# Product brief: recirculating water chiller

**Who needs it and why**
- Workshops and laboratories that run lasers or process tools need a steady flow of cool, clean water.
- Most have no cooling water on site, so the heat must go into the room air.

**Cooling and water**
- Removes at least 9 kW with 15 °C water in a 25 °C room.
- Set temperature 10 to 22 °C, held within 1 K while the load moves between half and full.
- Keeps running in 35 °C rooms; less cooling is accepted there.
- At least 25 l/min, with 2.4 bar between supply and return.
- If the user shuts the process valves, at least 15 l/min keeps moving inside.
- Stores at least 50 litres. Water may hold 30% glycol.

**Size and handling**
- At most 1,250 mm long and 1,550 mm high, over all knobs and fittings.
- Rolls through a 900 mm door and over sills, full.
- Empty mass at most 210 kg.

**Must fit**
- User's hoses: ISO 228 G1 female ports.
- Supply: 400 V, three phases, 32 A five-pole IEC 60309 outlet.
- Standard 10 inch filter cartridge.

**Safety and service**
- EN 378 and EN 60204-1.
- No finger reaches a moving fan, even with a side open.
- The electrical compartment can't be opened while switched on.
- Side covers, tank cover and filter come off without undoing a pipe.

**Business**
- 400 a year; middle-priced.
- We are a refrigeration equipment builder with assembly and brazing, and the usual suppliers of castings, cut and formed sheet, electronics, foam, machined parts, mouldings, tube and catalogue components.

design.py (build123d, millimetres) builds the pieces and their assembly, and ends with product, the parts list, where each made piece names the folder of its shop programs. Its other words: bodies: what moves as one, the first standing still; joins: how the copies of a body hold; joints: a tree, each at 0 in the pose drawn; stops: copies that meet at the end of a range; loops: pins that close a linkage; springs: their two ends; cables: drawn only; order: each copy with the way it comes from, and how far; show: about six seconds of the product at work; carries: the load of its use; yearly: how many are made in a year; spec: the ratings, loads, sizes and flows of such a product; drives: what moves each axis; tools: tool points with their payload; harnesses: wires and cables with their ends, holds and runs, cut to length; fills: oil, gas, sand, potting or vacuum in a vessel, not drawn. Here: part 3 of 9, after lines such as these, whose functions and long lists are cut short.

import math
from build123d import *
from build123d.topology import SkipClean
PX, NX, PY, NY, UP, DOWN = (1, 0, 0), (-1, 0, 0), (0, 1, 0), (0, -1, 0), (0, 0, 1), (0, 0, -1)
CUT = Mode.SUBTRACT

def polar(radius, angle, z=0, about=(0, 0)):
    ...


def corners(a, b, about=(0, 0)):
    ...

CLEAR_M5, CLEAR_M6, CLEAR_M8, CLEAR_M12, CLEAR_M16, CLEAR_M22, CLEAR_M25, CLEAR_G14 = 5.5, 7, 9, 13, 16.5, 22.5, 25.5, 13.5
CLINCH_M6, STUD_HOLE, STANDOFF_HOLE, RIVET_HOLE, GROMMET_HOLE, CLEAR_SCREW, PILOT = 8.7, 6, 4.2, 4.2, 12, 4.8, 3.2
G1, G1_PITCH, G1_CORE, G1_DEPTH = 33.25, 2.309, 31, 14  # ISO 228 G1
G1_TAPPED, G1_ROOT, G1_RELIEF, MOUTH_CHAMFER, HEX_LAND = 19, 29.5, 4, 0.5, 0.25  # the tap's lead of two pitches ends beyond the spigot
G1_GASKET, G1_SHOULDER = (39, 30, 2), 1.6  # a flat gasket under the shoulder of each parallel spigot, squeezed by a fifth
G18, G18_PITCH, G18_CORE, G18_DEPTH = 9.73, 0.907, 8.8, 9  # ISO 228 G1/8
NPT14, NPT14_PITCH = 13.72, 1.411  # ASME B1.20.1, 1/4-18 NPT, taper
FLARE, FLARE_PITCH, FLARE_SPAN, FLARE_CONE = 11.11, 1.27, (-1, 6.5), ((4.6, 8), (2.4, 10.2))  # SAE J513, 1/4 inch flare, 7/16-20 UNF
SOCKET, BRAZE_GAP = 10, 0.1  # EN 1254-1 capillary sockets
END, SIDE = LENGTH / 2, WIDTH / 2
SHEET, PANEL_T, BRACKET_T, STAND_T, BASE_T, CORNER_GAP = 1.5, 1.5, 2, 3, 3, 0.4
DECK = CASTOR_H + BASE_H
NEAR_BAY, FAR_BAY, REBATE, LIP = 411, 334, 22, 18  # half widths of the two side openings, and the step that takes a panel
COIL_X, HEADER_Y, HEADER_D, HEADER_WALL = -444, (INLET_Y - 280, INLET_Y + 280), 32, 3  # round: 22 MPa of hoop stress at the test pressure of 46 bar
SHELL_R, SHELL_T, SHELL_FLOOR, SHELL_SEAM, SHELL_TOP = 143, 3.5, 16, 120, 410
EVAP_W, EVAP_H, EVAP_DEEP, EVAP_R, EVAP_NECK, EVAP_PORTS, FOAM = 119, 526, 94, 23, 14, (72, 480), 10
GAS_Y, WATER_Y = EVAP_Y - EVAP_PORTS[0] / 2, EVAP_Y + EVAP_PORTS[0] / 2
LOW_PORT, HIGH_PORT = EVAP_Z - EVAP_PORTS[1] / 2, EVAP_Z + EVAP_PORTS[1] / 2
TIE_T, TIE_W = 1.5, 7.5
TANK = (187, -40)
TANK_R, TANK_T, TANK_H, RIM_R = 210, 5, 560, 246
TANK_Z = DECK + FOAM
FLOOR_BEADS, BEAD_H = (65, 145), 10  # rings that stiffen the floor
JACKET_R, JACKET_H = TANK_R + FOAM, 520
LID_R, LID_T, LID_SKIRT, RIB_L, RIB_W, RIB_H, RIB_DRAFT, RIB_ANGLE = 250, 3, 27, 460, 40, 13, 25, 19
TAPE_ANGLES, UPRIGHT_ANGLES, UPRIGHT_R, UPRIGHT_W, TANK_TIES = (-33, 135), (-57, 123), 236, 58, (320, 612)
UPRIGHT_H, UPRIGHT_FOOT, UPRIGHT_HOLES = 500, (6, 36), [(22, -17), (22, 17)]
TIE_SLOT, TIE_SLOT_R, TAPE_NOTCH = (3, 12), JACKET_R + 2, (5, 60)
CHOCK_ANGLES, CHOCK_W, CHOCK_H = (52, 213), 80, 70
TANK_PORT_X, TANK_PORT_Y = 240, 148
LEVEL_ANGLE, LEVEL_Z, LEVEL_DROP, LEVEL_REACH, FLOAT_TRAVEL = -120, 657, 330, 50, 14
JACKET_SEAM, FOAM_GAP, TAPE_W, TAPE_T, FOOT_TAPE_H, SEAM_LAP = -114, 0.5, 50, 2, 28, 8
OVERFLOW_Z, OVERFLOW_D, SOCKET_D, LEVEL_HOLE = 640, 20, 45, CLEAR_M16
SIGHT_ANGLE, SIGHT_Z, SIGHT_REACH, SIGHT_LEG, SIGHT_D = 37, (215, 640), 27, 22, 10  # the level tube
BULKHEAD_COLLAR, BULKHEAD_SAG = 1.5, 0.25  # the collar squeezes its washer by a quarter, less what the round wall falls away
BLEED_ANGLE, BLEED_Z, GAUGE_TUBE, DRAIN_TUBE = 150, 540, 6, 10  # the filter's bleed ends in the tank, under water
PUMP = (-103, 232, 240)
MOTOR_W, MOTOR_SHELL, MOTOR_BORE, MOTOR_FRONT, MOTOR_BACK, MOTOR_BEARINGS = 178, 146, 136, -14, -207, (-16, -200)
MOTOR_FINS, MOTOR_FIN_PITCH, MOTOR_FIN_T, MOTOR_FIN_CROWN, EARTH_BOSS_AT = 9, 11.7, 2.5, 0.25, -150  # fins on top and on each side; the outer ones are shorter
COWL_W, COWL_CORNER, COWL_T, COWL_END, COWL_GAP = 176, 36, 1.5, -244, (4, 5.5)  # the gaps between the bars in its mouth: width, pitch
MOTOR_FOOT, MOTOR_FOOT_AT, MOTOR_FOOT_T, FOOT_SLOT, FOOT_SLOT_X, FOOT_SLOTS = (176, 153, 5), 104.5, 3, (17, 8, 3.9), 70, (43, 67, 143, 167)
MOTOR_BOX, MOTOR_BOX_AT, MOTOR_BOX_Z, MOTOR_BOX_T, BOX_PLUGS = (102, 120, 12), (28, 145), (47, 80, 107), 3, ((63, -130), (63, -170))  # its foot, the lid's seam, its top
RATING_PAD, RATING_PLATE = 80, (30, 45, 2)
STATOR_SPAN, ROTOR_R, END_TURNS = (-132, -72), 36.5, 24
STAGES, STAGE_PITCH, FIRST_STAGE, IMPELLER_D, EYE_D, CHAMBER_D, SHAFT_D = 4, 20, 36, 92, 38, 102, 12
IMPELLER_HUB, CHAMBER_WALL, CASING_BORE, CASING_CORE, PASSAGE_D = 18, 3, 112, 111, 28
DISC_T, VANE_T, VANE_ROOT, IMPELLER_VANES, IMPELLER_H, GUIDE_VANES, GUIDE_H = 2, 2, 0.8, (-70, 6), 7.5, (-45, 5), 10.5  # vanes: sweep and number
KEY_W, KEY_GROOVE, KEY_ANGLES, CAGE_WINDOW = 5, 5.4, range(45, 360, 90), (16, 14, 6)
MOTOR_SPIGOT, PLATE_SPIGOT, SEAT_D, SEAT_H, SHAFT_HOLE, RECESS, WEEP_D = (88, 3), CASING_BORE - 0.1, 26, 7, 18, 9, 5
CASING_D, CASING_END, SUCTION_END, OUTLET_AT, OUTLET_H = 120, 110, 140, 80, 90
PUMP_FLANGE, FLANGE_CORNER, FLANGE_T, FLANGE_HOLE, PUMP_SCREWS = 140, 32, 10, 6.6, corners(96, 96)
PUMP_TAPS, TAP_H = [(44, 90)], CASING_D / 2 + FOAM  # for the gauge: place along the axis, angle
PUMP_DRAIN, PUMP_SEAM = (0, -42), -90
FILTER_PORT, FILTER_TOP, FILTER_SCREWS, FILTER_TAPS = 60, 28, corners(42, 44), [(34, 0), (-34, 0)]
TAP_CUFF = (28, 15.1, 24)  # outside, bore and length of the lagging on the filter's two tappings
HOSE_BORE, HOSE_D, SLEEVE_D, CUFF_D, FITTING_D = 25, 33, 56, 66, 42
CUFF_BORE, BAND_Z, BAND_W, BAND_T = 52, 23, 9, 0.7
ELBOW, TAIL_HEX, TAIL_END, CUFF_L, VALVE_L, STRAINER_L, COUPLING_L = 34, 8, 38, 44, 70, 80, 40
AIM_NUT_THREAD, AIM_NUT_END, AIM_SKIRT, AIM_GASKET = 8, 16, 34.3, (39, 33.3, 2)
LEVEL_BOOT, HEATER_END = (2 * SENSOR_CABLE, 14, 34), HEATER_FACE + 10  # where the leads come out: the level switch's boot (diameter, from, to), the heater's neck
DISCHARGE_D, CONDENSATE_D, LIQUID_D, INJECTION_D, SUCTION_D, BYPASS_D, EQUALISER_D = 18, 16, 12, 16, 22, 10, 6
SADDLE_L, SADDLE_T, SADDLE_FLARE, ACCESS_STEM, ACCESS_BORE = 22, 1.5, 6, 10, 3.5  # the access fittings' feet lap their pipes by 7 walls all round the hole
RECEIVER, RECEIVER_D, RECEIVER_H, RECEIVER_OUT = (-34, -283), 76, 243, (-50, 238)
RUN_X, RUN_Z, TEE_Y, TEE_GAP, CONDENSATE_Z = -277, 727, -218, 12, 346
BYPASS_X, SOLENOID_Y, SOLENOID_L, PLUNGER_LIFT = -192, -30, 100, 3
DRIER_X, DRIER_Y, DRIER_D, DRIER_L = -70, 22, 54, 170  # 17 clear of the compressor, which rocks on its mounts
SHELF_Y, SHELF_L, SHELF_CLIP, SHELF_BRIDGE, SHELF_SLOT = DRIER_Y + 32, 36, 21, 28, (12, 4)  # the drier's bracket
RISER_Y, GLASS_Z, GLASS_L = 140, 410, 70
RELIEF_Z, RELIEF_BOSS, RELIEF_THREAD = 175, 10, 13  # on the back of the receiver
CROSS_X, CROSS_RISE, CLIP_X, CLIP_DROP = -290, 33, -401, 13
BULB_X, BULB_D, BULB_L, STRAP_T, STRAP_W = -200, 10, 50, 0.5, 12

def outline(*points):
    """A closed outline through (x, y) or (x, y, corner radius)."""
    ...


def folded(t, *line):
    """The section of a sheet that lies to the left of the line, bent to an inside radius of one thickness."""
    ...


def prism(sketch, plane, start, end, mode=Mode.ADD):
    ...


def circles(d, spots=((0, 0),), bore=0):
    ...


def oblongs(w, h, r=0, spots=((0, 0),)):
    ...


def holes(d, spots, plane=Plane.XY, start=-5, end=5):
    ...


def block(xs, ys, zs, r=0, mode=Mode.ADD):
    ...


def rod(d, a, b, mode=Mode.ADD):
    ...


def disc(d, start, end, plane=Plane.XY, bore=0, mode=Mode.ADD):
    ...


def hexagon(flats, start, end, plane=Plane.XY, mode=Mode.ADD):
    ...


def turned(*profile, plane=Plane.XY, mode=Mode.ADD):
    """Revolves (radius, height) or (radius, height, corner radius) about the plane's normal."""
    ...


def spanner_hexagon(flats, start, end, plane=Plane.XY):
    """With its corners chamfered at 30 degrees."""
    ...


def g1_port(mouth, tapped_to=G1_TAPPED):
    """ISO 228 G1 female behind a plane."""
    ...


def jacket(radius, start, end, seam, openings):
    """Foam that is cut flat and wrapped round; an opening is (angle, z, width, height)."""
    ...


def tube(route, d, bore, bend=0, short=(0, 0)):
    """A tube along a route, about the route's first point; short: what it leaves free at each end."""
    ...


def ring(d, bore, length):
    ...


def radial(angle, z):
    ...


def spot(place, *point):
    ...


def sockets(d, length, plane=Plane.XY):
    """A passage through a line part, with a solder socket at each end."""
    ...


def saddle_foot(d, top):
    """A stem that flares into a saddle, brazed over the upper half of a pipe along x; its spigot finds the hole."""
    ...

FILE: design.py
def seal_cap(flats, mouth):
    """On a 1/4 inch SAE flare with its valve core."""
    spanner_hexagon(flats, 0, 12, mouth)
    turned((0, 12), (flats / 2 - 0.5, 12), (flats / 2 - 1.5, 16, 1.5), (0, 16), plane=mouth)


def make_service_port():
    with BuildPart() as p:
        saddle_foot(DISCHARGE_D, 25)
        hexagon(11, 17, 21)
        seal_cap(14, Plane.XY.offset(25))
        disc(ACCESS_BORE, 0, 23, mode=CUT)
    return p.part


def make_charging_port():
    """In the compressor's shell, which is at suction pressure: for a gauge or charging hose on the running machine"""
    with BuildPart() as p:
        disc(ACCESS_STEM, -SHELL_T - 1, 18)
        hexagon(11, 10, 14)
        seal_cap(14, Plane.XY.offset(18))
        disc(ACCESS_BORE, -SHELL_T - 1, 16, mode=CUT)
    return p.part


def flare_nose(mouth):
    """SAE J513 male flare, 1/4 inch; mouth: where the female's mouth comes when the cones meet."""
    (start, end), (rim, tip) = FLARE_SPAN, FLARE_CONE
    turned((0, start), (FLARE / 2, start), (FLARE / 2, end), (rim[0], end), rim, tip, (0, tip[1]), plane=mouth)


def flare_seat():
    """SAE J513 female flare, 1/4 inch, with its mouth on z = 0."""
    rim, tip = FLARE_CONE
    turned((0, 0), (FLARE / 2, 0), (FLARE / 2, rim[1]), rim, tip, (0, tip[1]), mode=CUT)


CROSS_PORTS, ACCESS_PORT = (Plane.XY.offset(CROSS_RISE + 14), Plane((-18, 0, CROSS_RISE), z_dir=NX)), Plane.XY.offset(20)


def make_service_cross():
    """A valve core in each port lets a switch be changed under pressure; a second spanner holds the body's flats."""
    arm = Plane((0, 0, CROSS_RISE), z_dir=PX)
    with BuildPart() as p:
        saddle_foot(CONDENSATE_D, CROSS_RISE)
        disc(12, CROSS_RISE, CROSS_RISE + 13)
        disc(12, -17, 13, arm)
        prism(oblongs(18, 18, 3, [(0, CROSS_RISE)]), Plane.XZ, -7, 7)
        seal_cap(16, arm.offset(13))
        for mouth in CROSS_PORTS:
            flare_nose(mouth)
        disc(ACCESS_BORE, 0, CROSS_RISE + 30, mode=CUT)
        disc(3, -30, 12, arm, mode=CUT)
    return p.part


def make_access_valve():
    """Brazed on the suction pipe; it carries the low-pressure switch on a valve core."""
    shoulder = ACCESS_PORT.origin.Z + FLARE_SPAN[0]
    with BuildPart() as p:
        saddle_foot(SUCTION_D, shoulder)
        hexagon(12, shoulder - 3, shoulder)
        flare_nose(ACCESS_PORT)
        disc(ACCESS_BORE, 0, shoulder + 12, mode=CUT)
    return p.part


def switch_cell():
    hexagon(14, 0, 13)
    turned((0, 13), (11, 13, 1), (11, 21), (0, 21))
    disc(3, 0, 19, mode=CUT)


def make_pressure_switch():
    with BuildPart() as p:
        switch_cell()
        flare_seat()
    return p.part


def make_water_pressure_switch():
    with BuildPart() as p:
        switch_cell()
        disc(G18, -7, 0, bore=3)
    return p.part


def make_switch_cap():
    with BuildPart() as p:
        turned((0, 21), (12, 21), (12, 30, 2), (4, 30), (3, 38), (0, 38))
    return p.part


def make_pressure_transmitter():
    with BuildPart() as p:
        hexagon(19, 0, 11)
        turned((0, 11), (10.5, 11), (10.5, 41, 1.5), (6, 41), (6, 45), (7.5, 45), (7.5, 48), (6.7, 49.5), (7.5, 51), (7.5, 54), (0, 54))
        flare_seat()
        prism(oblongs(7, 6, 2), Plane.XY, 48, 54, CUT)
    return p.part


def make_transmitter_plug():
    with BuildPart() as p:
        turned((0, 54), (7, 54), (7, 80, 4), (0, 80))
        prism(oblongs(7, 6, 2), Plane.XY, 48, 54)
        rod(10, (0, 0, 73), (-26, 0, 73))
    return p.part


RECEIVER_INLET = Plane((0, 0, CONDENSATE_Z - DECK), x_dir=UP, z_dir=NX)
RELIEF_PORT = radial(90, RELIEF_Z).offset(RECEIVER_D / 2 + RELIEF_BOSS)
DIP_TUBE = [(0, 0, 22), (0, 0, RECEIVER_OUT[1] - DECK), (RECEIVER_OUT[0], 0, RECEIVER_OUT[1] - DECK)]


def make_receiver():
    r, h, t = RECEIVER_D / 2, RECEIVER_H, 2
    with BuildPart() as p:
        turned((0, 0), (r, 0, 9), (r, 134), (r + 0.8, 136), (r, 138), (r, h - 8, 9), (r / 2, h, 40), (0, h))
        disc(18, -r - 12, r + 8, RECEIVER_INLET)
        disc(20, -r, 0, RELIEF_PORT)
        turned((0, 16), (r - t, 16, 8), (r - t, h - 8 - t, 7), (r / 2, h - t, 38), (0, h - t), mode=CUT)
        disc(15 + BRAZE_GAP, -RECEIVER_D, RECEIVER_D, RECEIVER_INLET, mode=CUT)
        rod(12 + BRAZE_GAP, *DIP_TUBE[1:], CUT)
        disc(8, 0, 14.5, mode=CUT)
        disc(NPT14, -r, 0, RELIEF_PORT, mode=CUT)
    return p.part


def make_relief_valve():
    with BuildPart() as p:  # its taper thread is set in refrigerant sealant; it blows off downward
        turned((0, -RELIEF_THREAD), (NPT14 / 2, -RELIEF_THREAD), (NPT14 / 2, 0), (9, 0), (9, 46, 2), (0, 46))
        spanner_hexagon(19, 0, 10)
        disc(6, -RELIEF_THREAD, 8, mode=CUT)
        disc(13, 8, 42, mode=CUT)
        holes(8, [(0, 17)], Plane.XZ, 0, 10)
    return p.part


def make_relief_disc():
    with BuildPart() as p:
        turned((0, 8), (6.3, 8), (6.3, 12), (3.5, 12), (3.5, 30), (0, 30))
    return p.part


def make_relief_spring():
    return ring(12, 8, 30)  # wire 2, 10 coils, 36 free: 90 N on the 6 mm seat


def make_receiver_inlet():
    start, socket = RECEIVER_D / 2 - 3, (CONDENSATE_D + BRAZE_GAP) / 2
    with BuildPart() as p:
        turned((6, start), (7.5, start), (7.5, 60), (9.5, 63), (9.5, 75 + SOCKET), (socket, 75 + SOCKET), (socket, 75), (6, 75), plane=RECEIVER_INLET)
    return p.part


def make_receiver_stub():
    """Pinched shut after charging."""
    with BuildPart() as p:
        disc(15, -56, 3 - RECEIVER_D / 2, RECEIVER_INLET)
        for z, width, height in ((-56, 15.5, 15.2), (-66, 21, 4), (-76, 22, 3)):
            with BuildSketch(RECEIVER_INLET.offset(z)):
                Ellipse(width / 2, height / 2)
        loft(ruled=True)
        disc(12, -54, 0, RECEIVER_INLET, mode=CUT)
    return p.part


def make_receiver_dip_tube():
    x, _, z = DIP_TUBE[-1]
    with BuildPart() as p:
        add(Pos(DIP_TUBE[0]) * tube(DIP_TUBE, 12, 0, 18))
        rod(15, (x, -8, z), (x, 2 * SOCKET, z))
        add(Pos(DIP_TUBE[0]) * tube(DIP_TUBE, 9, 0, 18), mode=CUT)
        rod(10, (x, -6, z), (x, SOCKET, z), CUT)
        rod(LIQUID_D + BRAZE_GAP, (x, SOCKET, z), (x, 2 * SOCKET, z), CUT)
    return p.part


def make_filter_drier():
    """Brazed in, so that it has no union to weep; to change it, its two pipes are cut where they lie open, at the receiver and under the sight glass"""
    r = DRIER_D / 2
    with BuildPart() as p:
        turned((r - 2, 0), (r, 0), (r, 43, 14), (7.5, 43), (7.5, DRIER_L / 2), (0, DRIER_L / 2), (0, 41), (r - 2, 41, 12))
        mirror(about=Plane.XY)
        sockets(LIQUID_D, DRIER_L)
    return p.part


def make_drier_core():
    return ring(DRIER_D - 4, 14, 58)  # moulded desiccant


def make_drier_bracket():
    """Bolted to the deck; it carries the liquid line by the drier, which a clip through the two slots draws down on its shelf"""
    under = RECEIVER_OUT[1] - DRIER_D / 2 - STAND_T - DECK
    with BuildPart() as p:
        prism(folded(STAND_T, (-SHELF_L, under), (-STAND_T, under), (-STAND_T, 0), (UPRIGHT_FOOT[1], 0)), Plane.XZ, -UPRIGHT_W / 2, UPRIGHT_W / 2)
        ends = p.edges().filter_by(Axis.Z).group_by(Axis.X)
        fillet(ends[0] + ends[-1], STAND_T)
        holes(CLEAR_M6, UPRIGHT_HOLES)
        prism(oblongs(*SHELF_SLOT, 1, [(-SHELF_CLIP, s * (SHELF_BRIDGE + SHELF_SLOT[1]) / 2) for s in (-1, 1)]), Plane.XY, under, under + STAND_T, CUT)
    return p.part


def make_drier_clip():
    """DIN 3017; its band is opened, and passed round the drier and under the bracket's shelf"""
    r, heel = DRIER_D / 2, Vector(SHELF_BRIDGE / 2, -DRIER_D / 2 - STAND_T)
    x, y, _ = polar(r, math.degrees(math.atan2(heel.Y, heel.X) + math.acos(r / heel.length)))
    with BuildSketch() as loop:
        with BuildLine():
            Polyline((-x, y), (-heel.X, heel.Y), heel, (x, y))
            ThreePointArc((x, y), (0, r), (-x, y))
        make_face()
    with BuildSketch() as band:
        offset(loop.sketch, BAND_T)
    with BuildPart() as p:
        prism(band.sketch, Plane.XY, -BAND_W / 2, BAND_W / 2)
        worm_drive(DRIER_D)
        prism(loop.sketch, Plane.XY, -BAND_W, BAND_W, CUT)
    return p.part


def make_sight_glass():
    with BuildPart() as p:
        disc(15, -GLASS_L / 2, GLASS_L / 2)
        disc(26, -9, 15, Plane.YZ)
        turned((0, 0), (6, 0), (6, 10), (9, 10), (9, 15), (0, 15), plane=Plane.YZ, mode=CUT)
        sockets(LIQUID_D, GLASS_L)
    return p.part


def make_sight_window():
    with BuildPart() as p:
        disc(18, 10, 14, Plane.YZ)
    return p.part


EXPANSION_AXIS = Plane((0, 0, 0), z_dir=PY)


def make_expansion_valve():
    """Liquid enters from -y and leaves downward; the diaphragm head faces +y."""
    axis, side = EXPANSION_AXIS, Plane((0, 12, 0), z_dir=NX)
    with BuildPart() as p:
        block((-11, 11), (-16, 19), (-12, 12), 3)
        turned((0, -38), (7.5, -38), (7.5, 21), (20, 24), (20, 28), (6, 33), (3, 37), (0, 37), plane=axis)
        disc(19, -35, -12)
        disc(9, 11, 30, side)
        turned((0, 12), (4.5, 12), (4.5, 34, 1.5), (0, 34))  # superheat screw under its cap
        disc(12 + BRAZE_GAP, -38, -28, axis, mode=CUT)
        for d, start, end in ((4, -28, 0), (8, -26, -9), (2.1, 0, 10), (5, 10, 24.5), (32, 24.5, 27.5)):  # orifice, spring's room, guide, equaliser, head
            disc(d, start, end, axis, mode=CUT)
        disc(10, -25, 4, mode=CUT)
        disc(16 + BRAZE_GAP, -35, -25, mode=CUT)
        disc(6 + BRAZE_GAP, 20, 30, side, mode=CUT)
        disc(3, 0, 20, side, mode=CUT)
    return p.part


def make_expansion_lagging():
    with BuildPart() as p:
        prism(outline((-19, -35), (19, -35), (19, 19, 9), (-19, 19, 9)), Plane.XZ, -19, 24)
        block((-11, 11), (-16, 19), (-35, 12), mode=CUT)
        disc(15, -24, 0, EXPANSION_AXIS, mode=CUT)
        disc(10, 0, 20, mode=CUT)
        holes(10, [(12, 0)], Plane.YZ, -20, 0)
    return p.part


def make_expansion_needle():
    """The bulb's pressure on the diaphragm opens the cone against the spring and the suction pressure; drawn half open"""
    with BuildPart() as p:
        turned((0, -13), (3, -13), (3, -11), (1, -8.5), (1, 25), (7, 25), (7, 25.8), (16, 25.8), (16, 26.1), (0, 26.1), plane=EXPANSION_AXIS)
    return p.part


def make_expansion_spring():
    with BuildPart() as p:
        disc(6.4, -26, -13, EXPANSION_AXIS, bore=4.4)
    return p.part


def make_sensing_bulb():
    rise = (SUCTION_D + BULB_D) / 2
    with BuildPart() as p:
        rod(BULB_D, (0, 0, rise), (BULB_L, 0, rise))
    return p.part


def make_bulb_strap():
    """Draws the bulb down on the pipe, once all brazing is done"""
    rise, slant = (SUCTION_D + BULB_D) / 2, math.degrees(math.asin((SUCTION_D - BULB_D) / (SUCTION_D + BULB_D)))
    with BuildPart() as p:
        for t, mode in ((STRAP_T, Mode.ADD), (0, CUT)):
            with BuildSketch(Plane.YZ.offset((BULB_L - STRAP_W) / 2)):
                with BuildLine():
                    low = CenterArc((0, 0), SUCTION_D / 2 + t, 180 - slant, 180 + 2 * slant)
                    high = CenterArc((0, rise), BULB_D / 2 + t, slant, 180 - 2 * slant)
                    Line(low @ 1, high @ 0)
                    Line(high @ 1, low @ 0)
                make_face()
            extrude(amount=STRAP_W, mode=mode)
    return p.part


def make_solenoid_body():
    """Flow runs toward +y: up beside the seat, and down through it when the plunger lifts."""
    line = Plane((0, 0, 0), z_dir=PY)
    with BuildPart() as p:
        disc(13, -SOLENOID_L / 2, SOLENOID_L / 2, line)
        block((-10, 10), (-20, 20), (-9, 8), 3)
        block((-15, 15), (-15, 15), (8, 14), 3)
        disc(15, 14, 66)
        sockets(BYPASS_D, SOLENOID_L, line)
        disc(10, -4.5, -2.5, line)
        disc(12, 7, 47 + PLUNGER_LIFT, mode=CUT)
        disc(19, 7, 11, mode=CUT)
        holes(4, [(0, 0), (0, -7.5)], start=0, end=8)
    return p.part


def make_solenoid_plunger():
    with BuildPart() as p:
        disc(11.8, 0, 40)
        disc(5.5, 25, 40, mode=CUT)
    return p.part


def make_solenoid_spring():
    return ring(5, 4, 15 + PLUNGER_LIFT)  # wire 0.5, 12 coils, 24 free


def make_solenoid_coil():
    with BuildPart() as p:
        block((-23, 23), (-13, 24), (14, 58), 3)
        block((-17, 17), (-22, 0), (14, 58), 6)
        fillet(p.edges().group_by(Axis.Z)[-1], 2)
        turned((0, 58), (16.5, 58), (16.5, 70, 3), (0, 70))
        disc(15, 14, 66, mode=CUT)
    return p.part


def make_solenoid_plug():
    gland = Plane((0, 0, 28), z_dir=PY)
    with BuildPart() as p:
        prism(oblongs(42, 44, 4, [(0, 36)]), Plane.XZ, -52, -24)
        hexagon(20, 52, 70, gland)
        holes(5, corners(31, 33, (0, 36)), Plane.XZ, -52, -50)
    return p.part


def make_pipe_clip():
    reach, half = HEADER_Y[0] + SIDE - REBATE - SHEET, 4.5
    with BuildPart() as p:
        disc(24, -half, half, Plane.YZ)
        prism(outline((-reach, -CLIP_DROP - 6), (16 - reach, -CLIP_DROP - 6), (-6, -8), (-6, 4), (-reach, 4)), Plane.YZ, -half, half)
        disc(DISCHARGE_D, -half, half, Plane.YZ, mode=CUT)
        block((-half, half), (-8.5, 8.5), (0, 12), mode=CUT)
        holes(PILOT, [(0, -CLIP_DROP)], Plane.XZ, reach - 14, reach)
    return p.part


# Tank; z = 0 is its underside

TANK_SOCKETS = [(TANK_PORT_X - TANK[0], z - TANK_Z) for z in (PUMP[2], LOW_PORT)]
TANK_BULKHEADS = [(LEVEL_ANGLE, LEVEL_Z - TANK_Z), (BLEED_ANGLE, BLEED_Z - TANK_Z), *[(SIGHT_ANGLE, z - TANK_Z) for z in SIGHT_Z]]


def tank_skin(inset, top):
    r, rim, step, shift = TANK_R - inset, RIM_R - inset, JACKET_H + 12 + inset, inset * math.tan(math.radians(22.5))
    bead = [q for at in FLOOR_BEADS for q in ((at - 2 * BEAD_H - shift, inset, 12 - inset), (at - BEAD_H - shift, BEAD_H + inset, 7 + inset),
                                              (at + BEAD_H + shift, BEAD_H + inset, 7 + inset), (at + 2 * BEAD_H + shift, inset, 12 - inset))]
    return (0, inset), *bead, (r, inset, 15 - inset), (r, step, 7 + inset), (rim, step, 12 - inset), (rim, top), (0, top)


def make_tank():
    with BuildPart() as p:
        turned(*tank_skin(0, TANK_H))
        turned(*tank_skin(TANK_T, TANK_H), mode=CUT)
        holes(SOCKET_D, TANK_SOCKETS, Plane.XZ, -RIM_R, -150)
        for a, z in TANK_BULKHEADS:
            disc(LEVEL_HOLE, 150, RIM_R, radial(a, z), mode=CUT)
        disc(OVERFLOW_D, 150, RIM_R, radial(0, OVERFLOW_Z - TANK_Z), mode=CUT)
    return p.part


def make_tank_jacket():
    ports = [(math.degrees(math.acos(x / (TANK_R + FOAM / 4))), z, SOCKET_D + 4, SOCKET_D + 1) for x, z in TANK_SOCKETS]
    return jacket(TANK_R, 0, JACKET_H, JACKET_SEAM, [*ports, *[(a, z, 26, 25) for a, z in TANK_BULKHEADS], (0, OVERFLOW_Z - TANK_Z, OVERFLOW_D + 2, OVERFLOW_D + 1)])


def make_tank_pad():
    return ring(2 * JACKET_R, 0, FOAM)


def make_foot_tape():
    return ring(2 * (JACKET_R + TAPE_T), 2 * JACKET_R + 0.1, FOOT_TAPE_H)


def make_seam_tape():
    """Covers the jacket's seam, and runs over the lower tie."""
    lower, upper = [z - DECK for z in TANK_TIES]
    span, top = math.degrees(TAPE_W / JACKET_R), upper - TIE_W
    with BuildPart() as p:
        revolve(Plane.XZ.rotated((0, 0, JACKET_SEAM - span * (1 - SEAM_LAP / TAPE_W))) * oblongs(TAPE_T, top - FOOT_TAPE_H, 0, [(JACKET_R + TAPE_T / 2, (top + FOOT_TAPE_H) / 2)]), Axis.Z, span)
        disc(2 * (JACKET_R + TIE_T), lower - TIE_W / 2, lower + TIE_W / 2, mode=CUT)
    return p.part


def make_tank_tie():
    """Lies on the jacket, and leaves it to pass through the slots of both uprights."""
    half, leaves = UPRIGHT_W / 2 + 0.5, 18
    with BuildPart() as p:
        for t, mode in ((TIE_T, Mode.ADD), (0, CUT)):
            with BuildSketch(Plane.XY.rotated((0, 0, UPRIGHT_ANGLES[0]))):
                with BuildLine():
                    for s in (-1, 1):
                        r, x = s * (JACKET_R + t), s * (TIE_SLOT_R + t)
                        Polyline(polar(r, -leaves), (x, -s * half), (x, s * half), polar(r, leaves))
                        ThreePointArc(polar(r, leaves), polar(r, 90), polar(r, 180 - leaves))
                make_face()
            extrude(amount=TIE_W / 2, both=True, mode=mode)
        for a in (-76, 82):
            prism(oblongs(12, 12, 2), radial(a, 0), JACKET_R + 0.5, JACKET_R + 8)
    return p.part


def make_tank_chock():
    """Bolted to the deck between the uprights; it stops the full tank when a castor strikes a sill"""
    with BuildPart() as p:
        prism(folded(STAND_T, (-STAND_T, CHOCK_H), (-STAND_T, 0), (UPRIGHT_FOOT[1], 0)), Plane.XZ, -CHOCK_W / 2, CHOCK_W / 2)
        fillet(p.edges().filter_by(Axis.X).group_by(Axis.Z)[-1], 2 * STAND_T)
        holes(CLEAR_M6, UPRIGHT_HOLES)
    return p.part


def make_tank_upright():
    """A channel whose edges bear on the tank's jacket, with closed slots for the ties; its web is x = 0."""
    half = UPRIGHT_W / 2
    leg = UPRIGHT_R - math.sqrt(JACKET_R**2 - (half - STAND_T) ** 2)
    with BuildPart() as p:
        prism(folded(STAND_T, (-leg, -half), (0, -half), (0, half), (-leg, half)), Plane.XY, 3 * STAND_T, UPRIGHT_H)
        prism(folded(STAND_T, (-STAND_T, 3 * STAND_T), (-STAND_T, 0), (UPRIGHT_FOOT[1], 0)), Plane.XZ, 2 * STAND_T - half, half - 2 * STAND_T)
        block(UPRIGHT_FOOT, (-half, half), (0, STAND_T))
        holes(CLEAR_M6, UPRIGHT_HOLES)
        prism(oblongs(*TIE_SLOT, 1, [(TIE_SLOT_R + TIE_SLOT[0] / 2 - UPRIGHT_R, z - DECK) for z in TANK_TIES]), Plane.XZ, -half, half, CUT)
        prism(oblongs(*TAPE_NOTCH, 0, [(-leg, 0)]), Plane.XZ, -half, half, CUT)
    return p.part


def lid_form(inset):
    """All that lies under the lid's outer skin, or under its inner one."""
    top, foot, less = LID_T - inset, LID_T - LID_SKIRT, inset * math.tan(math.radians(45 - RIB_DRAFT / 2))
    end, side = RIB_L / 2 - less, RIB_W / 2 - less
    arm = [(end, -side, 12 - less), (end, side, 12 - less), (side, side, 6 + less)]
    with BuildPart() as p:
        turned((0, foot), (LID_R + 2.5 - inset, foot), (LID_R + 1 - inset, top, 2 * LID_T - inset), (0, top))
        extrude(Plane.XY.offset(top) * outline(*[(*spot(Rot(0, 0, a), x, y)[:2], r) for a in range(0, 360, 90) for x, y, r in arm]), RIB_H, dir=UP, taper=RIB_DRAFT)
        deck = p.faces().filter_by(Plane.XY).sort_by(Axis.Z)[-2]
        fillet(deck.inner_wires()[0].edges(), LID_T + inset)
        fillet(p.faces().sort_by(Axis.Z)[-1].edges(), 2 * LID_T - inset)
    return p.part


def make_tank_lid():
    """Formed from sheet, with a hollow cross rib; z = 0 lies on the tank's rim."""
    with BuildPart() as p:
        add(lid_form(0))
        add(lid_form(LID_T), mode=CUT)
    return p.part


def make_lid_tape():
    with BuildPart() as p:
        prism(folded(2, (145, LID_T), (LID_R + 2.5, LID_T), (LID_R + 2.5, -50)), Plane.XZ, -24, 24)
    return p.part


def tank_socket(mouth):
    length = mouth - TANK_PORT_Y
    with BuildPart() as p:
        disc(SOCKET_D, 0, length, bore=HOSE_BORE)
        g1_port(Plane.XY.offset(length))
    return p.part


def make_tank_inlet():
    return tank_socket(WATER_Y - ELBOW)


def make_tank_outlet():
    return tank_socket(PUMP[1] - ELBOW)


def make_overflow_pipe():
    return ring(OVERFLOW_D, OVERFLOW_D - 4, END + 15 - TANK[0] - TANK_R + 10)


def make_level_stem():
    """Passes through the wall along +x and hangs in the tank; the temperature sensor is in its tip"""
    route = [(LEVEL_BOOT[1], 0, 0), (-LEVEL_REACH, 0, 0), (-LEVEL_REACH, 0, -LEVEL_DROP - 60)]
    with BuildPart() as p:
        add(Pos(route[0]) * tube(route, 8, 0, 16))
        disc(16, -TANK_T - 2, 14, Plane.YZ)
        disc(24, -TANK_T - 5.5, -TANK_T - 1.8, Plane.YZ)
        for z in (-LEVEL_DROP - 2, -LEVEL_DROP + 28 + FLOAT_TRAVEL):
            prism(circles(16, [(-LEVEL_REACH, 0)]), Plane.XY, z, z + 2)
    return p.part


def make_level_boot():
    with BuildPart() as p:  # moulded round both cables on the stem's end, so that the gland has one round thing to close on
        disc(*LEVEL_BOOT, Plane.YZ)
    return p.part


def bulkhead_elbow(tube_d):
    """Goes through the tank's wall, and takes a tube toward +x; its washer lies outside, under its fixed collar."""
    leg = Plane((0, 0, SIGHT_REACH), z_dir=PX)
    with BuildPart() as p:
        turned((0, -15), (8, -15), (8, SIGHT_REACH + 9, 4), (0, SIGHT_REACH + 9))
        disc(24, BULKHEAD_COLLAR, 4)
        hexagon(20, 4, 14)
        disc(tube_d + 3, 0, SIGHT_LEG, leg)
        hexagon(tube_d + 6, 10, SIGHT_LEG, leg)
        disc(8, -15, SIGHT_REACH + 4, mode=CUT)
        disc(0.7 * tube_d, 0, SIGHT_LEG, leg, mode=CUT)
        disc(tube_d, 12, SIGHT_LEG, leg, mode=CUT)
    return p.part


def make_sight_elbow():
    return bulkhead_elbow(SIGHT_D)


def make_bleed_elbow():
    return bulkhead_elbow(GAUGE_TUBE)


def make_level_float():
    with BuildPart() as p:
        turned((4.2, 0), (15, 0, 6), (15, 28, 6), (4.2, 28))
    return p.part


# Pump, bought whole and tested; its own z runs from the motor flange to the suction, y is up

STACK_END = FIRST_STAGE + STAGES * STAGE_PITCH
SHAFT_FLAT, SPIGOT_END, CASING_FLOOR = SHAFT_D / 2 - 1, 2 * FLANGE_T, STACK_END - 12
PUMP_INLET, PUMP_OUTLET = Plane.XY.offset(SUCTION_END), radial(90, OUTLET_AT).offset(OUTLET_H)
O_RING_SEAT = [(CASING_BORE / 2 + 1, FLANGE_T - 1), (CASING_BORE / 2, FLANGE_T + 2), (CASING_BORE / 2, SPIGOT_END + 1)]
STACK_SEAT = [(CHAMBER_D / 2 + 0.2, CASING_FLOOR - deep) for deep in (4, 0)]
TERMINAL_FLOOR, TERMINAL_BOARD, TERMINAL_AT, LEAD_HOLE = 75, (54, 36, 3), (MOTOR_BOX_AT[0], 118), (MOTOR_BOX_AT[0], 150)
PUMP_STUDS = [(TERMINAL_AT[0] + x, TERMINAL_AT[1] + z) for z in (10, -10) for x in (-18, 0, 18)]
PUMP_ENTRY = Plane((MOTOR_BOX_AT[0] - MOTOR_BOX[0] / 2, 90, -172), x_dir=UP, z_dir=NX)
PUMP_EARTH, STUD_SEAT, STUD_TIP = (MOTOR_BOX_AT[0] + 34, 150), 12, 18
LID_SCREWS, LID_SCREW_L = corners(MOTOR_BOX[0] - 20, MOTOR_BOX[1] - 20, MOTOR_BOX_AT), 35
MOTOR_PLAN = Plane((0, 0, 0), x_dir=PX, z_dir=PY)


def pump_flange(start, end):
    prism(oblongs(PUMP_FLANGE, PUMP_FLANGE, FLANGE_CORNER), Plane.XY, start, end)


def motor_fins(*sides):
    """The fins that stand toward each of these angles."""
    with BuildSketch() as sketch:
        for k in range(-(MOTOR_FINS // 2), MOTOR_FINS // 2 + 1):
            root, tip = math.sqrt((MOTOR_BORE / 2) ** 2 - (k * MOTOR_FIN_PITCH) ** 2), MOTOR_W / 2 - MOTOR_FIN_CROWN * k * k
            for a in sides:
                add(Rot(0, 0, a) * oblongs(tip - root, MOTOR_FIN_T, 1, [((root + tip) / 2, k * MOTOR_FIN_PITCH)]))
    return sketch.sketch

def motor_terminal_box():
    (w, length, r), (foot, seam, top), t, at = MOTOR_BOX, MOTOR_BOX_Z, MOTOR_BOX_T, [MOTOR_BOX_AT]
    plug, knock_out = [Plane((MOTOR_BOX_AT[0] + w / 2, *where), x_dir=UP, z_dir=PX) for where in BOX_PLUGS]
    with BuildPart() as p:
        prism(oblongs(w - 3, length - 3, r - 1.5, at), MOTOR_PLAN, seam, top)
        fillet(p.edges().group_by(Axis.Y)[-1], t)
        prism(oblongs(w, length, r, at), MOTOR_PLAN, foot, seam)
        prism(oblongs(w - 2 * t - 2, length - 2 * t - 2, r - t - 1, at), MOTOR_PLAN, foot + t, top - t, CUT)
        prism(circles(13, LID_SCREWS), MOTOR_PLAN, foot, top)
        holes(4, LID_SCREWS, MOTOR_PLAN, top - LID_SCREW_L - 2, seam)
        holes(4.5, LID_SCREWS, MOTOR_PLAN, seam, top)
        disc(24, 0, 5, plug)  # slotted blanking plug
        prism(Rot(0, 0, -55) * oblongs(14, 2), plug, 3, 5, CUT)
        disc(20, -1.5, 0, knock_out, 9, CUT)
        disc(22, -10, 0, PUMP_ENTRY)
        disc(16, -10, 0, PUMP_ENTRY, mode=CUT)
    return p.part


def motor_cowl():
    """Bars in its mouth keep a finger that comes along the ribs from the fan"""
    (gap, pitch), mouth = COWL_GAP, MOTOR_BACK - COWL_T
    straight, round_off = COWL_W / 2 - COWL_CORNER, COWL_CORNER - COWL_T - 0.5
    with BuildPart() as p:
        prism(oblongs(COWL_W, COWL_W, COWL_CORNER), Plane.XY, COWL_END, MOTOR_BACK)
        fillet(p.edges().group_by(Axis.Z)[0], 2 * COWL_T)
        prism(oblongs(COWL_W - 2 * COWL_T, COWL_W - 2 * COWL_T, COWL_CORNER - COWL_T), Plane.XY, COWL_END + COWL_T, mouth, CUT)
        prism(oblongs(5, 90, 2, [(10 * k, 0) for k in range(-5, 6)]), Plane.XY, COWL_END, COWL_END + COWL_T, CUT)
        for x in [k * pitch for k in range(-15, 16)]:
            reach = straight + math.sqrt(round_off**2 - max(abs(x) + gap / 2 - straight, 0) ** 2)
            prism(oblongs(gap, 2 * reach, 0, [(x, 0)]), Plane.XY, mouth, MOTOR_BACK, CUT)
        disc(MOTOR_SHELL - 6, mouth, MOTOR_BACK, mode=CUT)  # the bars' ends bear on the motor's rim
    return p.part


def motor_lid_room():
    """All above the terminal box's seam, but for the tongue that carries the gland."""
    with BuildPart() as p:
        prism(oblongs(*MOTOR_BOX, [MOTOR_BOX_AT]), MOTOR_PLAN, MOTOR_BOX_Z[1], MOTOR_BOX_Z[2] + 5)
        prism(oblongs(23, 24), PUMP_ENTRY, -12, 1, CUT)
    return p.part


def make_pump_lid_screw():
    with BuildPart() as p:
        disc(4, -LID_SCREW_L, 0)
        disc(8, 0, 2.5)
        prism(oblongs(1.2, 8), Plane.XY, 1, 2.5, CUT)
    return p.part


def make_pump_terminal_lid():
    with BuildPart() as p:  # goes on once the cable is connected
        add(motor_terminal_box())
        add(motor_lid_room(), mode=Mode.INTERSECT)
    return p.part


def make_pump_motor():
    foot, bore, box_front = DECK - PUMP[2], MOTOR_BORE / 2, MOTOR_BOX[1] / 2 - MOTOR_BOX_AT[1] - 2
    front_seat, back_seat = MOTOR_BEARINGS[0] + 12, MOTOR_BEARINGS[1] - 1
    earth_boss = Plane((0, 0, EARTH_BOSS_AT), z_dir=PX)
    with BuildPart() as p:
        pump_flange(MOTOR_FRONT, 0)
        disc(MOTOR_SPIGOT[0] - 0.05, 0, MOTOR_SPIGOT[1] - 0.5, bore=70)
        disc(MOTOR_SHELL, MOTOR_BACK, MOTOR_FRONT)
        prism(outline((MOTOR_BOX_Z[0],) * 2, (RATING_PAD, MOTOR_BOX_Z[0]), (RATING_PAD, RATING_PAD, 2), (MOTOR_BOX_Z[0], RATING_PAD)), Plane.XY, box_front, MOTOR_FRONT)
        prism(oblongs(*RATING_PLATE, [(62.5, -38)]), Plane.YZ, RATING_PAD, RATING_PAD + 0.5)
        prism(oblongs(*MOTOR_FOOT, [(0, MOTOR_FOOT_AT)]), MOTOR_PLAN, foot, foot + MOTOR_FOOT_T)
        prism(oblongs(*FOOT_SLOT, [(s * FOOT_SLOT_X, z) for s in (-1, 1) for z in FOOT_SLOTS]), MOTOR_PLAN, foot, foot + MOTOR_FOOT_T, CUT)
        prism(oblongs(5, MOTOR_FOOT[1] - 10, 0, [(x, MOTOR_FOOT_AT) for x in (-48, 0, 48)]), MOTOR_PLAN, foot + MOTOR_FOOT_T, -50)  # webs
        add(motor_terminal_box())
        prism(motor_fins(90), Plane.XY, box_front, MOTOR_FRONT)
        add(motor_lid_room(), mode=CUT)
        for d, end in ((9, STUD_SEAT), (4, STUD_TIP)):  # the earth stud
            prism(circles(d, [PUMP_EARTH]), MOTOR_PLAN, MOTOR_BOX_Z[0], TERMINAL_FLOOR + end)
        prism(oblongs(*TERMINAL_BOARD, [TERMINAL_AT]), MOTOR_PLAN, MOTOR_BOX_Z[0], TERMINAL_FLOOR)
        turned((0, 0), (9, 0), (9, front_seat), (20, front_seat), (20, front_seat - 16), (26, front_seat - 16), (26, -7), (bore - 10, -7), (bore - 10, MOTOR_FRONT - 2), (bore, MOTOR_FRONT - 2), (bore, back_seat), (26, back_seat),
               (26, back_seat + 16), (20, back_seat + 16), (20, back_seat), (8, back_seat), (8, MOTOR_BACK), (0, MOTOR_BACK), mode=CUT)
        holes(16, [LEAD_HOLE], MOTOR_PLAN, MOTOR_BOX_Z[0], TERMINAL_FLOOR)
        disc(12, bore + 2, MOTOR_W / 2 + 0.5, earth_boss)
        prism(motor_fins(0, 180), Plane.XY, MOTOR_BACK, MOTOR_FRONT)
        disc(5, MOTOR_W / 2 - 8, MOTOR_W, earth_boss, mode=CUT)
        holes(6, PUMP_SCREWS, start=MOTOR_FRONT, end=0)
        add(motor_cowl())
    return p.part


def make_pump_terminals():
    """Six studs on a board; a link joins three of them in star"""
    floor = MOTOR_PLAN.offset(TERMINAL_FLOOR)
    with BuildPart() as p:
        prism(oblongs(*TERMINAL_BOARD, [TERMINAL_AT]), floor, 0, 8)
        prism(circles(8, PUMP_STUDS), floor, 8, STUD_SEAT)
        prism(circles(4, PUMP_STUDS), floor, STUD_SEAT, STUD_TIP)
        prism(oblongs(46, 9, 4, PUMP_STUDS[4:5]), floor, STUD_SEAT, STUD_SEAT + 1)
    return p.part


def make_pump_winding():
    (back, front), bore, core = STATOR_SPAN, ROTOR_R + 0.5, MOTOR_BORE / 2 + 0.02
    inner, outer = bore + 3, MOTOR_BORE / 2 - 8
    with BuildPart() as p:  # stator core and end windings
        turned((bore, front), (inner, front), (inner, front + END_TURNS, 5), (outer, front + END_TURNS, 5), (outer, front), (core, front),
               (core, back), (outer, back), (outer, back - END_TURNS, 5), (inner, back - END_TURNS, 5), (inner, back), (bore, back))
    return p.part


def make_pump_shaft():
    (back, front), (near, far), end = STATOR_SPAN, MOTOR_BEARINGS, COWL_END + 8
    with BuildPart() as p:  # rotor and long shaft with a flat for the impellers
        turned((0, end), (7, end), (7, far), (8.5, far), (8.5, far + 12), (11, far + 12), (11, back), (ROTOR_R, back), (ROTOR_R, front), (11, front), (11, near), (8.5, near), (8.5, 0),
               (7, 0), (7, FIRST_STAGE), (SHAFT_D / 2 - 0.02, FIRST_STAGE),
               (SHAFT_D / 2 - 0.02, STACK_END - 1), (4, STACK_END - 1), (4, STACK_END + 11), (0, STACK_END + 11))
        block((SHAFT_FLAT - 0.02, 10), (-10, 10), (FIRST_STAGE, STACK_END), mode=CUT)
    return p.part


def make_pump_fan():
    end, face = COWL_END + 8, MOTOR_BACK - 4
    with BuildPart() as p:  # blows through the cowl and along the motor's ribs
        disc(130, face - 2, face)
        disc(24, end, face)
        for a in range(0, 180, 30):
            prism(oblongs(150, 1.6), Plane.XY.rotated((0, 0, a)), end + 1, face - 2)
        disc(13.98, end, face, mode=CUT)
    return p.part


O_RING_GROOVE = (CASING_BORE - 4.8, 13, 17)  # root diameter, from, to


def make_seal_plate():
    """Centred on the motor's spigot; what the seal lets by runs out of the weep hole"""
    r, register, seat, back = PLATE_SPIGOT / 2, MOTOR_SPIGOT[0] / 2, SEAT_D / 2, SPIGOT_END - SEAT_H
    with BuildPart() as p:
        pump_flange(0, FLANGE_T)
        turned((0, FLANGE_T), (r, FLANGE_T), (r, SPIGOT_END - 1), (r - 1, SPIGOT_END), (0, SPIGOT_END))
        disc(CASING_D, *O_RING_GROOVE[1:], bore=O_RING_GROOVE[0], mode=CUT)
        turned((0, 0), (register, 0), (register, MOTOR_SPIGOT[1]), (register - 0.5, MOTOR_SPIGOT[1]), (register - 0.5, RECESS, 1), (SHAFT_HOLE / 2, RECESS),
               (SHAFT_HOLE / 2, back), (seat, back), (seat, SPIGOT_END - 1.5), (seat + 0.5, SPIGOT_END), (0, SPIGOT_END), mode=CUT)
        holes(FLANGE_HOLE, PUMP_SCREWS, end=FLANGE_T)
        disc(WEEP_D, 0, PUMP_FLANGE, radial(-90, FLANGE_T / 2), mode=CUT)
    return p.part


def make_seal_cup():
    with BuildPart() as p:
        disc(SEAT_D + 0.5, 0, SEAT_H - 1.5, bore=SHAFT_HOLE)
        disc(SEAT_D - 3, 1.5, SEAT_H, mode=CUT)
    return p.part


def make_seal_seat():
    return ring(SEAT_D - 3, 15, SEAT_H - 1.5)


def make_seal_head():
    with BuildPart() as p:  # carbon face, bellows and spring
        turned((7, 0), (11, 0), (11, 3), (13, 3), (13, FIRST_STAGE - SPIGOT_END), (7, FIRST_STAGE - SPIGOT_END))
    return p.part


def vanes(inner, outer, sweep_angle, count):
    with BuildSketch() as sketch:
        for a in range(0, 360, 360 // count):
            arc = Edge.make_three_point_arc(polar(inner, a), polar((inner + outer) / 2, a + 0.6 * sweep_angle), polar(outer, a + sweep_angle))
            SlotArc(arc, VANE_T)
    return sketch.sketch


def roots(solid, z):
    """The edges along which vanes and hub stand on the floor at z."""
    floor = solid.faces().filter_by(Plane.XY).filter_by_position(Axis.Z, z - 0.01, z + 0.01)[0]
    return [edge for wire in floor.inner_wires() if solid.is_inside(wire.center() + UP) or len(wire.edges()) > 1 for edge in wire.edges()]


def make_impeller():
    """The stack of four, hub to hub"""
    with BuildPart() as p:
        disc(IMPELLER_D, 0, DISC_T)
        disc(IMPELLER_HUB, 0, STAGE_PITCH)
        prism(vanes(EYE_D / 2 - 2, IMPELLER_D / 2 - 2, *IMPELLER_VANES), Plane.XY, DISC_T, IMPELLER_H)
        fillet(roots(p.part, DISC_T), VANE_ROOT)
        with BuildSketch():
            Circle(SHAFT_D / 2)
            with Locations((SHAFT_FLAT + 5, 0)):
                Rectangle(10, 20, mode=CUT)
        extrude(amount=STAGE_PITCH, mode=CUT)
        with Locations(*[(0, 0, k * STAGE_PITCH) for k in range(1, STAGES)]):
            add(p.part)
    return p.part


def stack_grooves(height):
    """Four ribs of the casing stand in them, centre the chambers and keep them from turning."""
    for a in KEY_ANGLES:
        prism(oblongs(KEY_GROOVE, height), radial(a, height / 2), CHAMBER_D / 2 - 1.2, CHAMBER_D, CUT)


def stack_ribs():
    core, tip = CASING_CORE / 2, CHAMBER_D / 2 - 1
    with BuildSketch() as sketch:
        add(circles(CASING_CORE + 4, bore=CASING_CORE))
        with PolarLocations(tip, len(KEY_ANGLES), KEY_ANGLES[0]):
            Rectangle(core + 1 - tip, KEY_W, align=(Align.MIN, Align.CENTER))
        fillet([v for v in sketch.vertices() if abs(math.hypot(v.X, v.Y) - core) < 0.01 and abs(v.Y) > 1], 1)
    return sketch.sketch


def make_stage_chamber():
    """The stack of three; their vanes lead the water from one impeller's rim in to the next one's eye"""
    r = CHAMBER_D / 2
    with BuildPart() as p:
        turned((EYE_D / 2, 0), (r, 0), (r, STAGE_PITCH), (r - CHAMBER_WALL, STAGE_PITCH), (r - CHAMBER_WALL, DISC_T, 1), (EYE_D / 2, DISC_T))
        prism(vanes(EYE_D / 2 + 3, r - CHAMBER_WALL - 4, *GUIDE_VANES), Plane.XY, DISC_T, GUIDE_H)
        fillet(roots(p.part, DISC_T), VANE_ROOT)
        stack_grooves(STAGE_PITCH)
        with Locations(*[(0, 0, k * STAGE_PITCH) for k in range(1, STAGES - 1)]):
            add(p.part)
    return p.part


def make_outlet_cage():
    """Holds the chambers off the seal plate, and lets the last stage's water out to the casing"""
    height, (w, h, r) = CASING_FLOOR - (STAGES - 1) * STAGE_PITCH - SPIGOT_END, CAGE_WINDOW
    with BuildPart() as p:
        disc(CHAMBER_D, 0, height, bore=CHAMBER_D - 2 * CHAMBER_WALL)
        for a in range(0, 360, 45):
            prism(outline((-w / 2, 0), (w / 2, 0), (w / 2, h, r), (-w / 2, h, r)), radial(a + 22.5, 0), 40, 60, CUT)
        stack_grooves(height)
    return p.part


def casing_casting():
    r, boss, core, passage, floor = CASING_D / 2, FITTING_D / 2, CASING_CORE / 2, PASSAGE_D / 2, CASING_FLOOR - 0.5
    with BuildPart() as p:
        pump_flange(FLANGE_T, SPIGOT_END)
        turned((0, FLANGE_T), (r + 3, FLANGE_T), (r + 3, SPIGOT_END), (r, SPIGOT_END, 2), (r, CASING_END, 5), (boss + 0.5, CASING_END, 1), (boss + 0.5, CASING_END + 3),
               (boss, CASING_END + 3), (boss, SUCTION_END), (0, SUCTION_END))
        disc(FITTING_D, -OUTLET_H, 0, PUMP_OUTLET)
        for z, a in PUMP_TAPS:
            disc(18, 0, TAP_H, radial(a, z))
        fillet(p.edges().filter_by(GeomType.BSPLINE), 1)  # round the bosses
        turned((0, FLANGE_T), (core, FLANGE_T), (core, floor, 1), (EYE_D / 2, floor), (passage, floor + 8), (passage, SUCTION_END), (0, SUCTION_END), mode=CUT)
        prism(stack_ribs(), Plane.XY, SPIGOT_END + 3, CASING_FLOOR)
        disc(PASSAGE_D, -OUTLET_H, 0, PUMP_OUTLET, mode=CUT)
    return p.part


def make_pump_casing():
    with BuildPart() as p:
        add(casing_casting())
        for seat in (O_RING_SEAT, STACK_SEAT):
            turned((0, seat[0][1]), *seat, (0, seat[-1][1]), mode=CUT)
        for mouth in (PUMP_INLET, PUMP_OUTLET):
            g1_port(mouth)
        for z, a in PUMP_TAPS:
            disc(G18_CORE, 0, TAP_H, radial(a, z), mode=CUT)
            disc(G18, TAP_H - G18_DEPTH, TAP_H, radial(a, z), mode=CUT)
        holes(G18, [PUMP_DRAIN], start=CASING_FLOOR, end=CASING_END)
        holes(FLANGE_HOLE, PUMP_SCREWS, end=SPIGOT_END)
    return p.part


def make_pump_jacket():
    return jacket(CASING_D / 2, SPIGOT_END + 9, CASING_END, PUMP_SEAM, [(90, OUTLET_AT, FITTING_D + 2, FITTING_D + 1), *[(a, z, 19, 18) for z, a in PUMP_TAPS]])


def make_pump_end_foam():
    with BuildPart() as p:
        pump_flange(0, FOAM)
        holes(FITTING_D + 1, [(0, 0)], end=FOAM)
        holes(20, [PUMP_DRAIN], end=FOAM)
    return p.part


def make_flange_lagging():
    t, heads = 3, SPIGOT_END + 6
    with BuildPart() as p:
        prism(oblongs(PUMP_FLANGE + 2 * t, PUMP_FLANGE + 2 * t, FLANGE_CORNER + t), Plane.XY, -12, heads + t)
        fillet(p.edges().group_by(Axis.Z)[-1], t)
        prism(oblongs(PUMP_FLANGE, PUMP_FLANGE, FLANGE_CORNER), Plane.XY, -12, heads, CUT)
        disc(CASING_D, heads, heads + t, mode=CUT)
        disc(WEEP_D + 2, 0, PUMP_FLANGE, radial(-90, FLANGE_T / 2), mode=CUT)
    return p.part


def make_pump_tape():
    """Stretched over the jacket from the flange to the end foam, whose rim a last turn covers."""
    start, end = SPIGOT_END + 9, CASING_END + FOAM
    with BuildPart() as p:
        for t, edge in ((TAPE_T, start), (2 * TAPE_T, end - TAPE_W / 2)):
            prism(oblongs(PUMP_FLANGE + 2 * t, PUMP_FLANGE + 2 * t, FLANGE_CORNER + t), Plane.XY, edge, end + TAPE_T)
        fillet(p.edges().group_by(Axis.Z)[-1], 2 * TAPE_T)
        prism(oblongs(PUMP_FLANGE, PUMP_FLANGE, FLANGE_CORNER), Plane.XY, start, end, CUT)
        disc(CASING_D - FOAM, end, end + TAPE_T, mode=CUT)
        for z, a, d in ((OUTLET_AT, 90, CUFF_D), *[(*tap, 20) for tap in PUMP_TAPS]):
            disc(d, 0, OUTLET_H, radial(a, z), mode=CUT)
    return p.part


def make_boss_cuff():
    return ring(CUFF_D - 4, FITTING_D + 0.1, 19.5)


def make_tap_cuff():
    return ring(*TAP_CUFF)


# Water filter; the ports lie on z = 0, the inlet toward +x

HEAD_R, HEAD_BAND, HEAD_RIBS = 54, (58, -21, -6), range(30, 151, 15)  # the band: radius, from, to
BOWL_THREAD, BOWL_PITCH, BOWL_SEAT, BOWL_FLOOR, BOWL_WALL, CARTRIDGE_L = 104, 4, -37, -276, 4.5, 254
CARTRIDGE_D, CARTRIDGE_BORE, STAND_PIPE = 58, 28, 28.1  # 10 inch cartridge
BOWL_RIM, COLLAR_R, COLLAR_END, BOWL_NECK, BOWL_FOOT_R, BOWL_RIBS = HEAD_BAND[1] - 0.5, 58, -47, (47, -62), 42, range(12, 372, 45)


def make_filter_head():
    """Its threaded spigot goes down into the bowl's collar, and presses on the O-ring there."""
    (band, under, over), spigot, seat = HEAD_BAND, BOWL_THREAD / 2, BOWL_FLOOR + CARTRIDGE_L
    with BuildPart() as p:
        turned((0, FILTER_TOP), (HEAD_R - 2, FILTER_TOP, 4), (HEAD_R, over), (band, over, 1.5), (band, under), (spigot, under), (spigot, BOWL_SEAT), (44, BOWL_SEAT), (44, under),
               (30, under), (30, seat), (13.5, seat), (13.5, seat - 8), (0, seat - 8))
        disc(FITTING_D - 1, -FILTER_PORT, FILTER_PORT, Plane.YZ)
        for a in HEAD_RIBS:
            prism(outline((2 - band, over), (band - 2, over), (band - 3, FILTER_TOP - 6, 2), (3 - band, FILTER_TOP - 6, 2)), Plane.XZ.rotated((0, 0, a)), -2, 2)
        for port in (Plane.YZ, -Plane.YZ):
            disc(G1, FILTER_PORT - G1_TAPPED, FILTER_PORT, port, mode=CUT)
        disc(22, 24, FILTER_PORT, Plane.YZ, mode=CUT)
        disc(22, -FILTER_PORT, 4, Plane.YZ, mode=CUT)
        prism(oblongs(11, 30, 5, [(36.5, 0)]), Plane.XY, under, 0, CUT)
        disc(21, seat - 8, 0, mode=CUT)
        holes(G18, FILTER_TAPS, start=0, end=FILTER_TOP)
        holes(PILOT, FILTER_SCREWS, start=FILTER_TOP - 16, end=FILTER_TOP)
    return p.part


def make_filter_bowl():
    """The cartridge is pushed on the stand pipe in its floor, which plugs the core and keeps it upright while the bowl is offered up."""
    (neck, neck_z), floor, bottom, lip, peg = BOWL_NECK, BOWL_FLOOR, BOWL_FLOOR - 5, BOWL_RIM - 5, STAND_PIPE / 2
    with BuildPart() as p:
        turned((0, BOWL_RIM), (COLLAR_R + 1.5, BOWL_RIM, 1), (COLLAR_R + 1.5, lip), (COLLAR_R, lip - 1), (COLLAR_R - 0.5, COLLAR_END, 10), (neck, neck_z, 20), (BOWL_FOOT_R, bottom, 12), (0, bottom))
        for a in BOWL_RIBS:
            side = Plane.XZ.rotated((0, 0, a))
            prism(outline((40, COLLAR_END), (COLLAR_R - 1.5, COLLAR_END), (neck + 2.5, neck_z - 1, 20), (BOWL_FOOT_R + 2.5, floor + 4, 4), (34, bottom + 0.5)), side, -2, 2)
            for s in (-1, 1):  # the spanner's ribs
                prism(outline((50, lip + 1), (COLLAR_R + 1.3, lip + 1), (COLLAR_R + 1.3, COLLAR_END, 3), (50, COLLAR_END - 4)), side.offset(4 * s), -1, 1)
        turned((0, BOWL_RIM), (BOWL_THREAD / 2, BOWL_RIM), (BOWL_THREAD / 2, BOWL_SEAT), (44, BOWL_SEAT), (neck - BOWL_WALL, neck_z - 6), (BOWL_FOOT_R - BOWL_WALL, floor, 8),
               (peg, floor), (peg, floor + 10), (peg - 1, floor + 14), (0, floor + 14), mode=CUT)
        turned((45.5, BOWL_SEAT), (49, BOWL_SEAT), (50, BOWL_SEAT - 2.3), (45.5, BOWL_SEAT - 2.3), mode=CUT)  # a half dovetail keeps the O-ring in
    return p.part


def make_filter_cartridge():
    return ring(CARTRIDGE_D, CARTRIDGE_BORE, CARTRIDGE_L)


# Water fittings; a male thread lies below z = 0

def flat_gasket(d, bore, t):
    with BuildPart() as p:  # drawn into the two faces that squeeze it
        disc(d, (G1_SHOULDER - t) / 2, (G1_SHOULDER + t) / 2, bore=bore)
    return p.part


def make_g1_gasket():
    return flat_gasket(*G1_GASKET)


def make_nut_gasket():
    return flat_gasket(*AIM_GASKET)
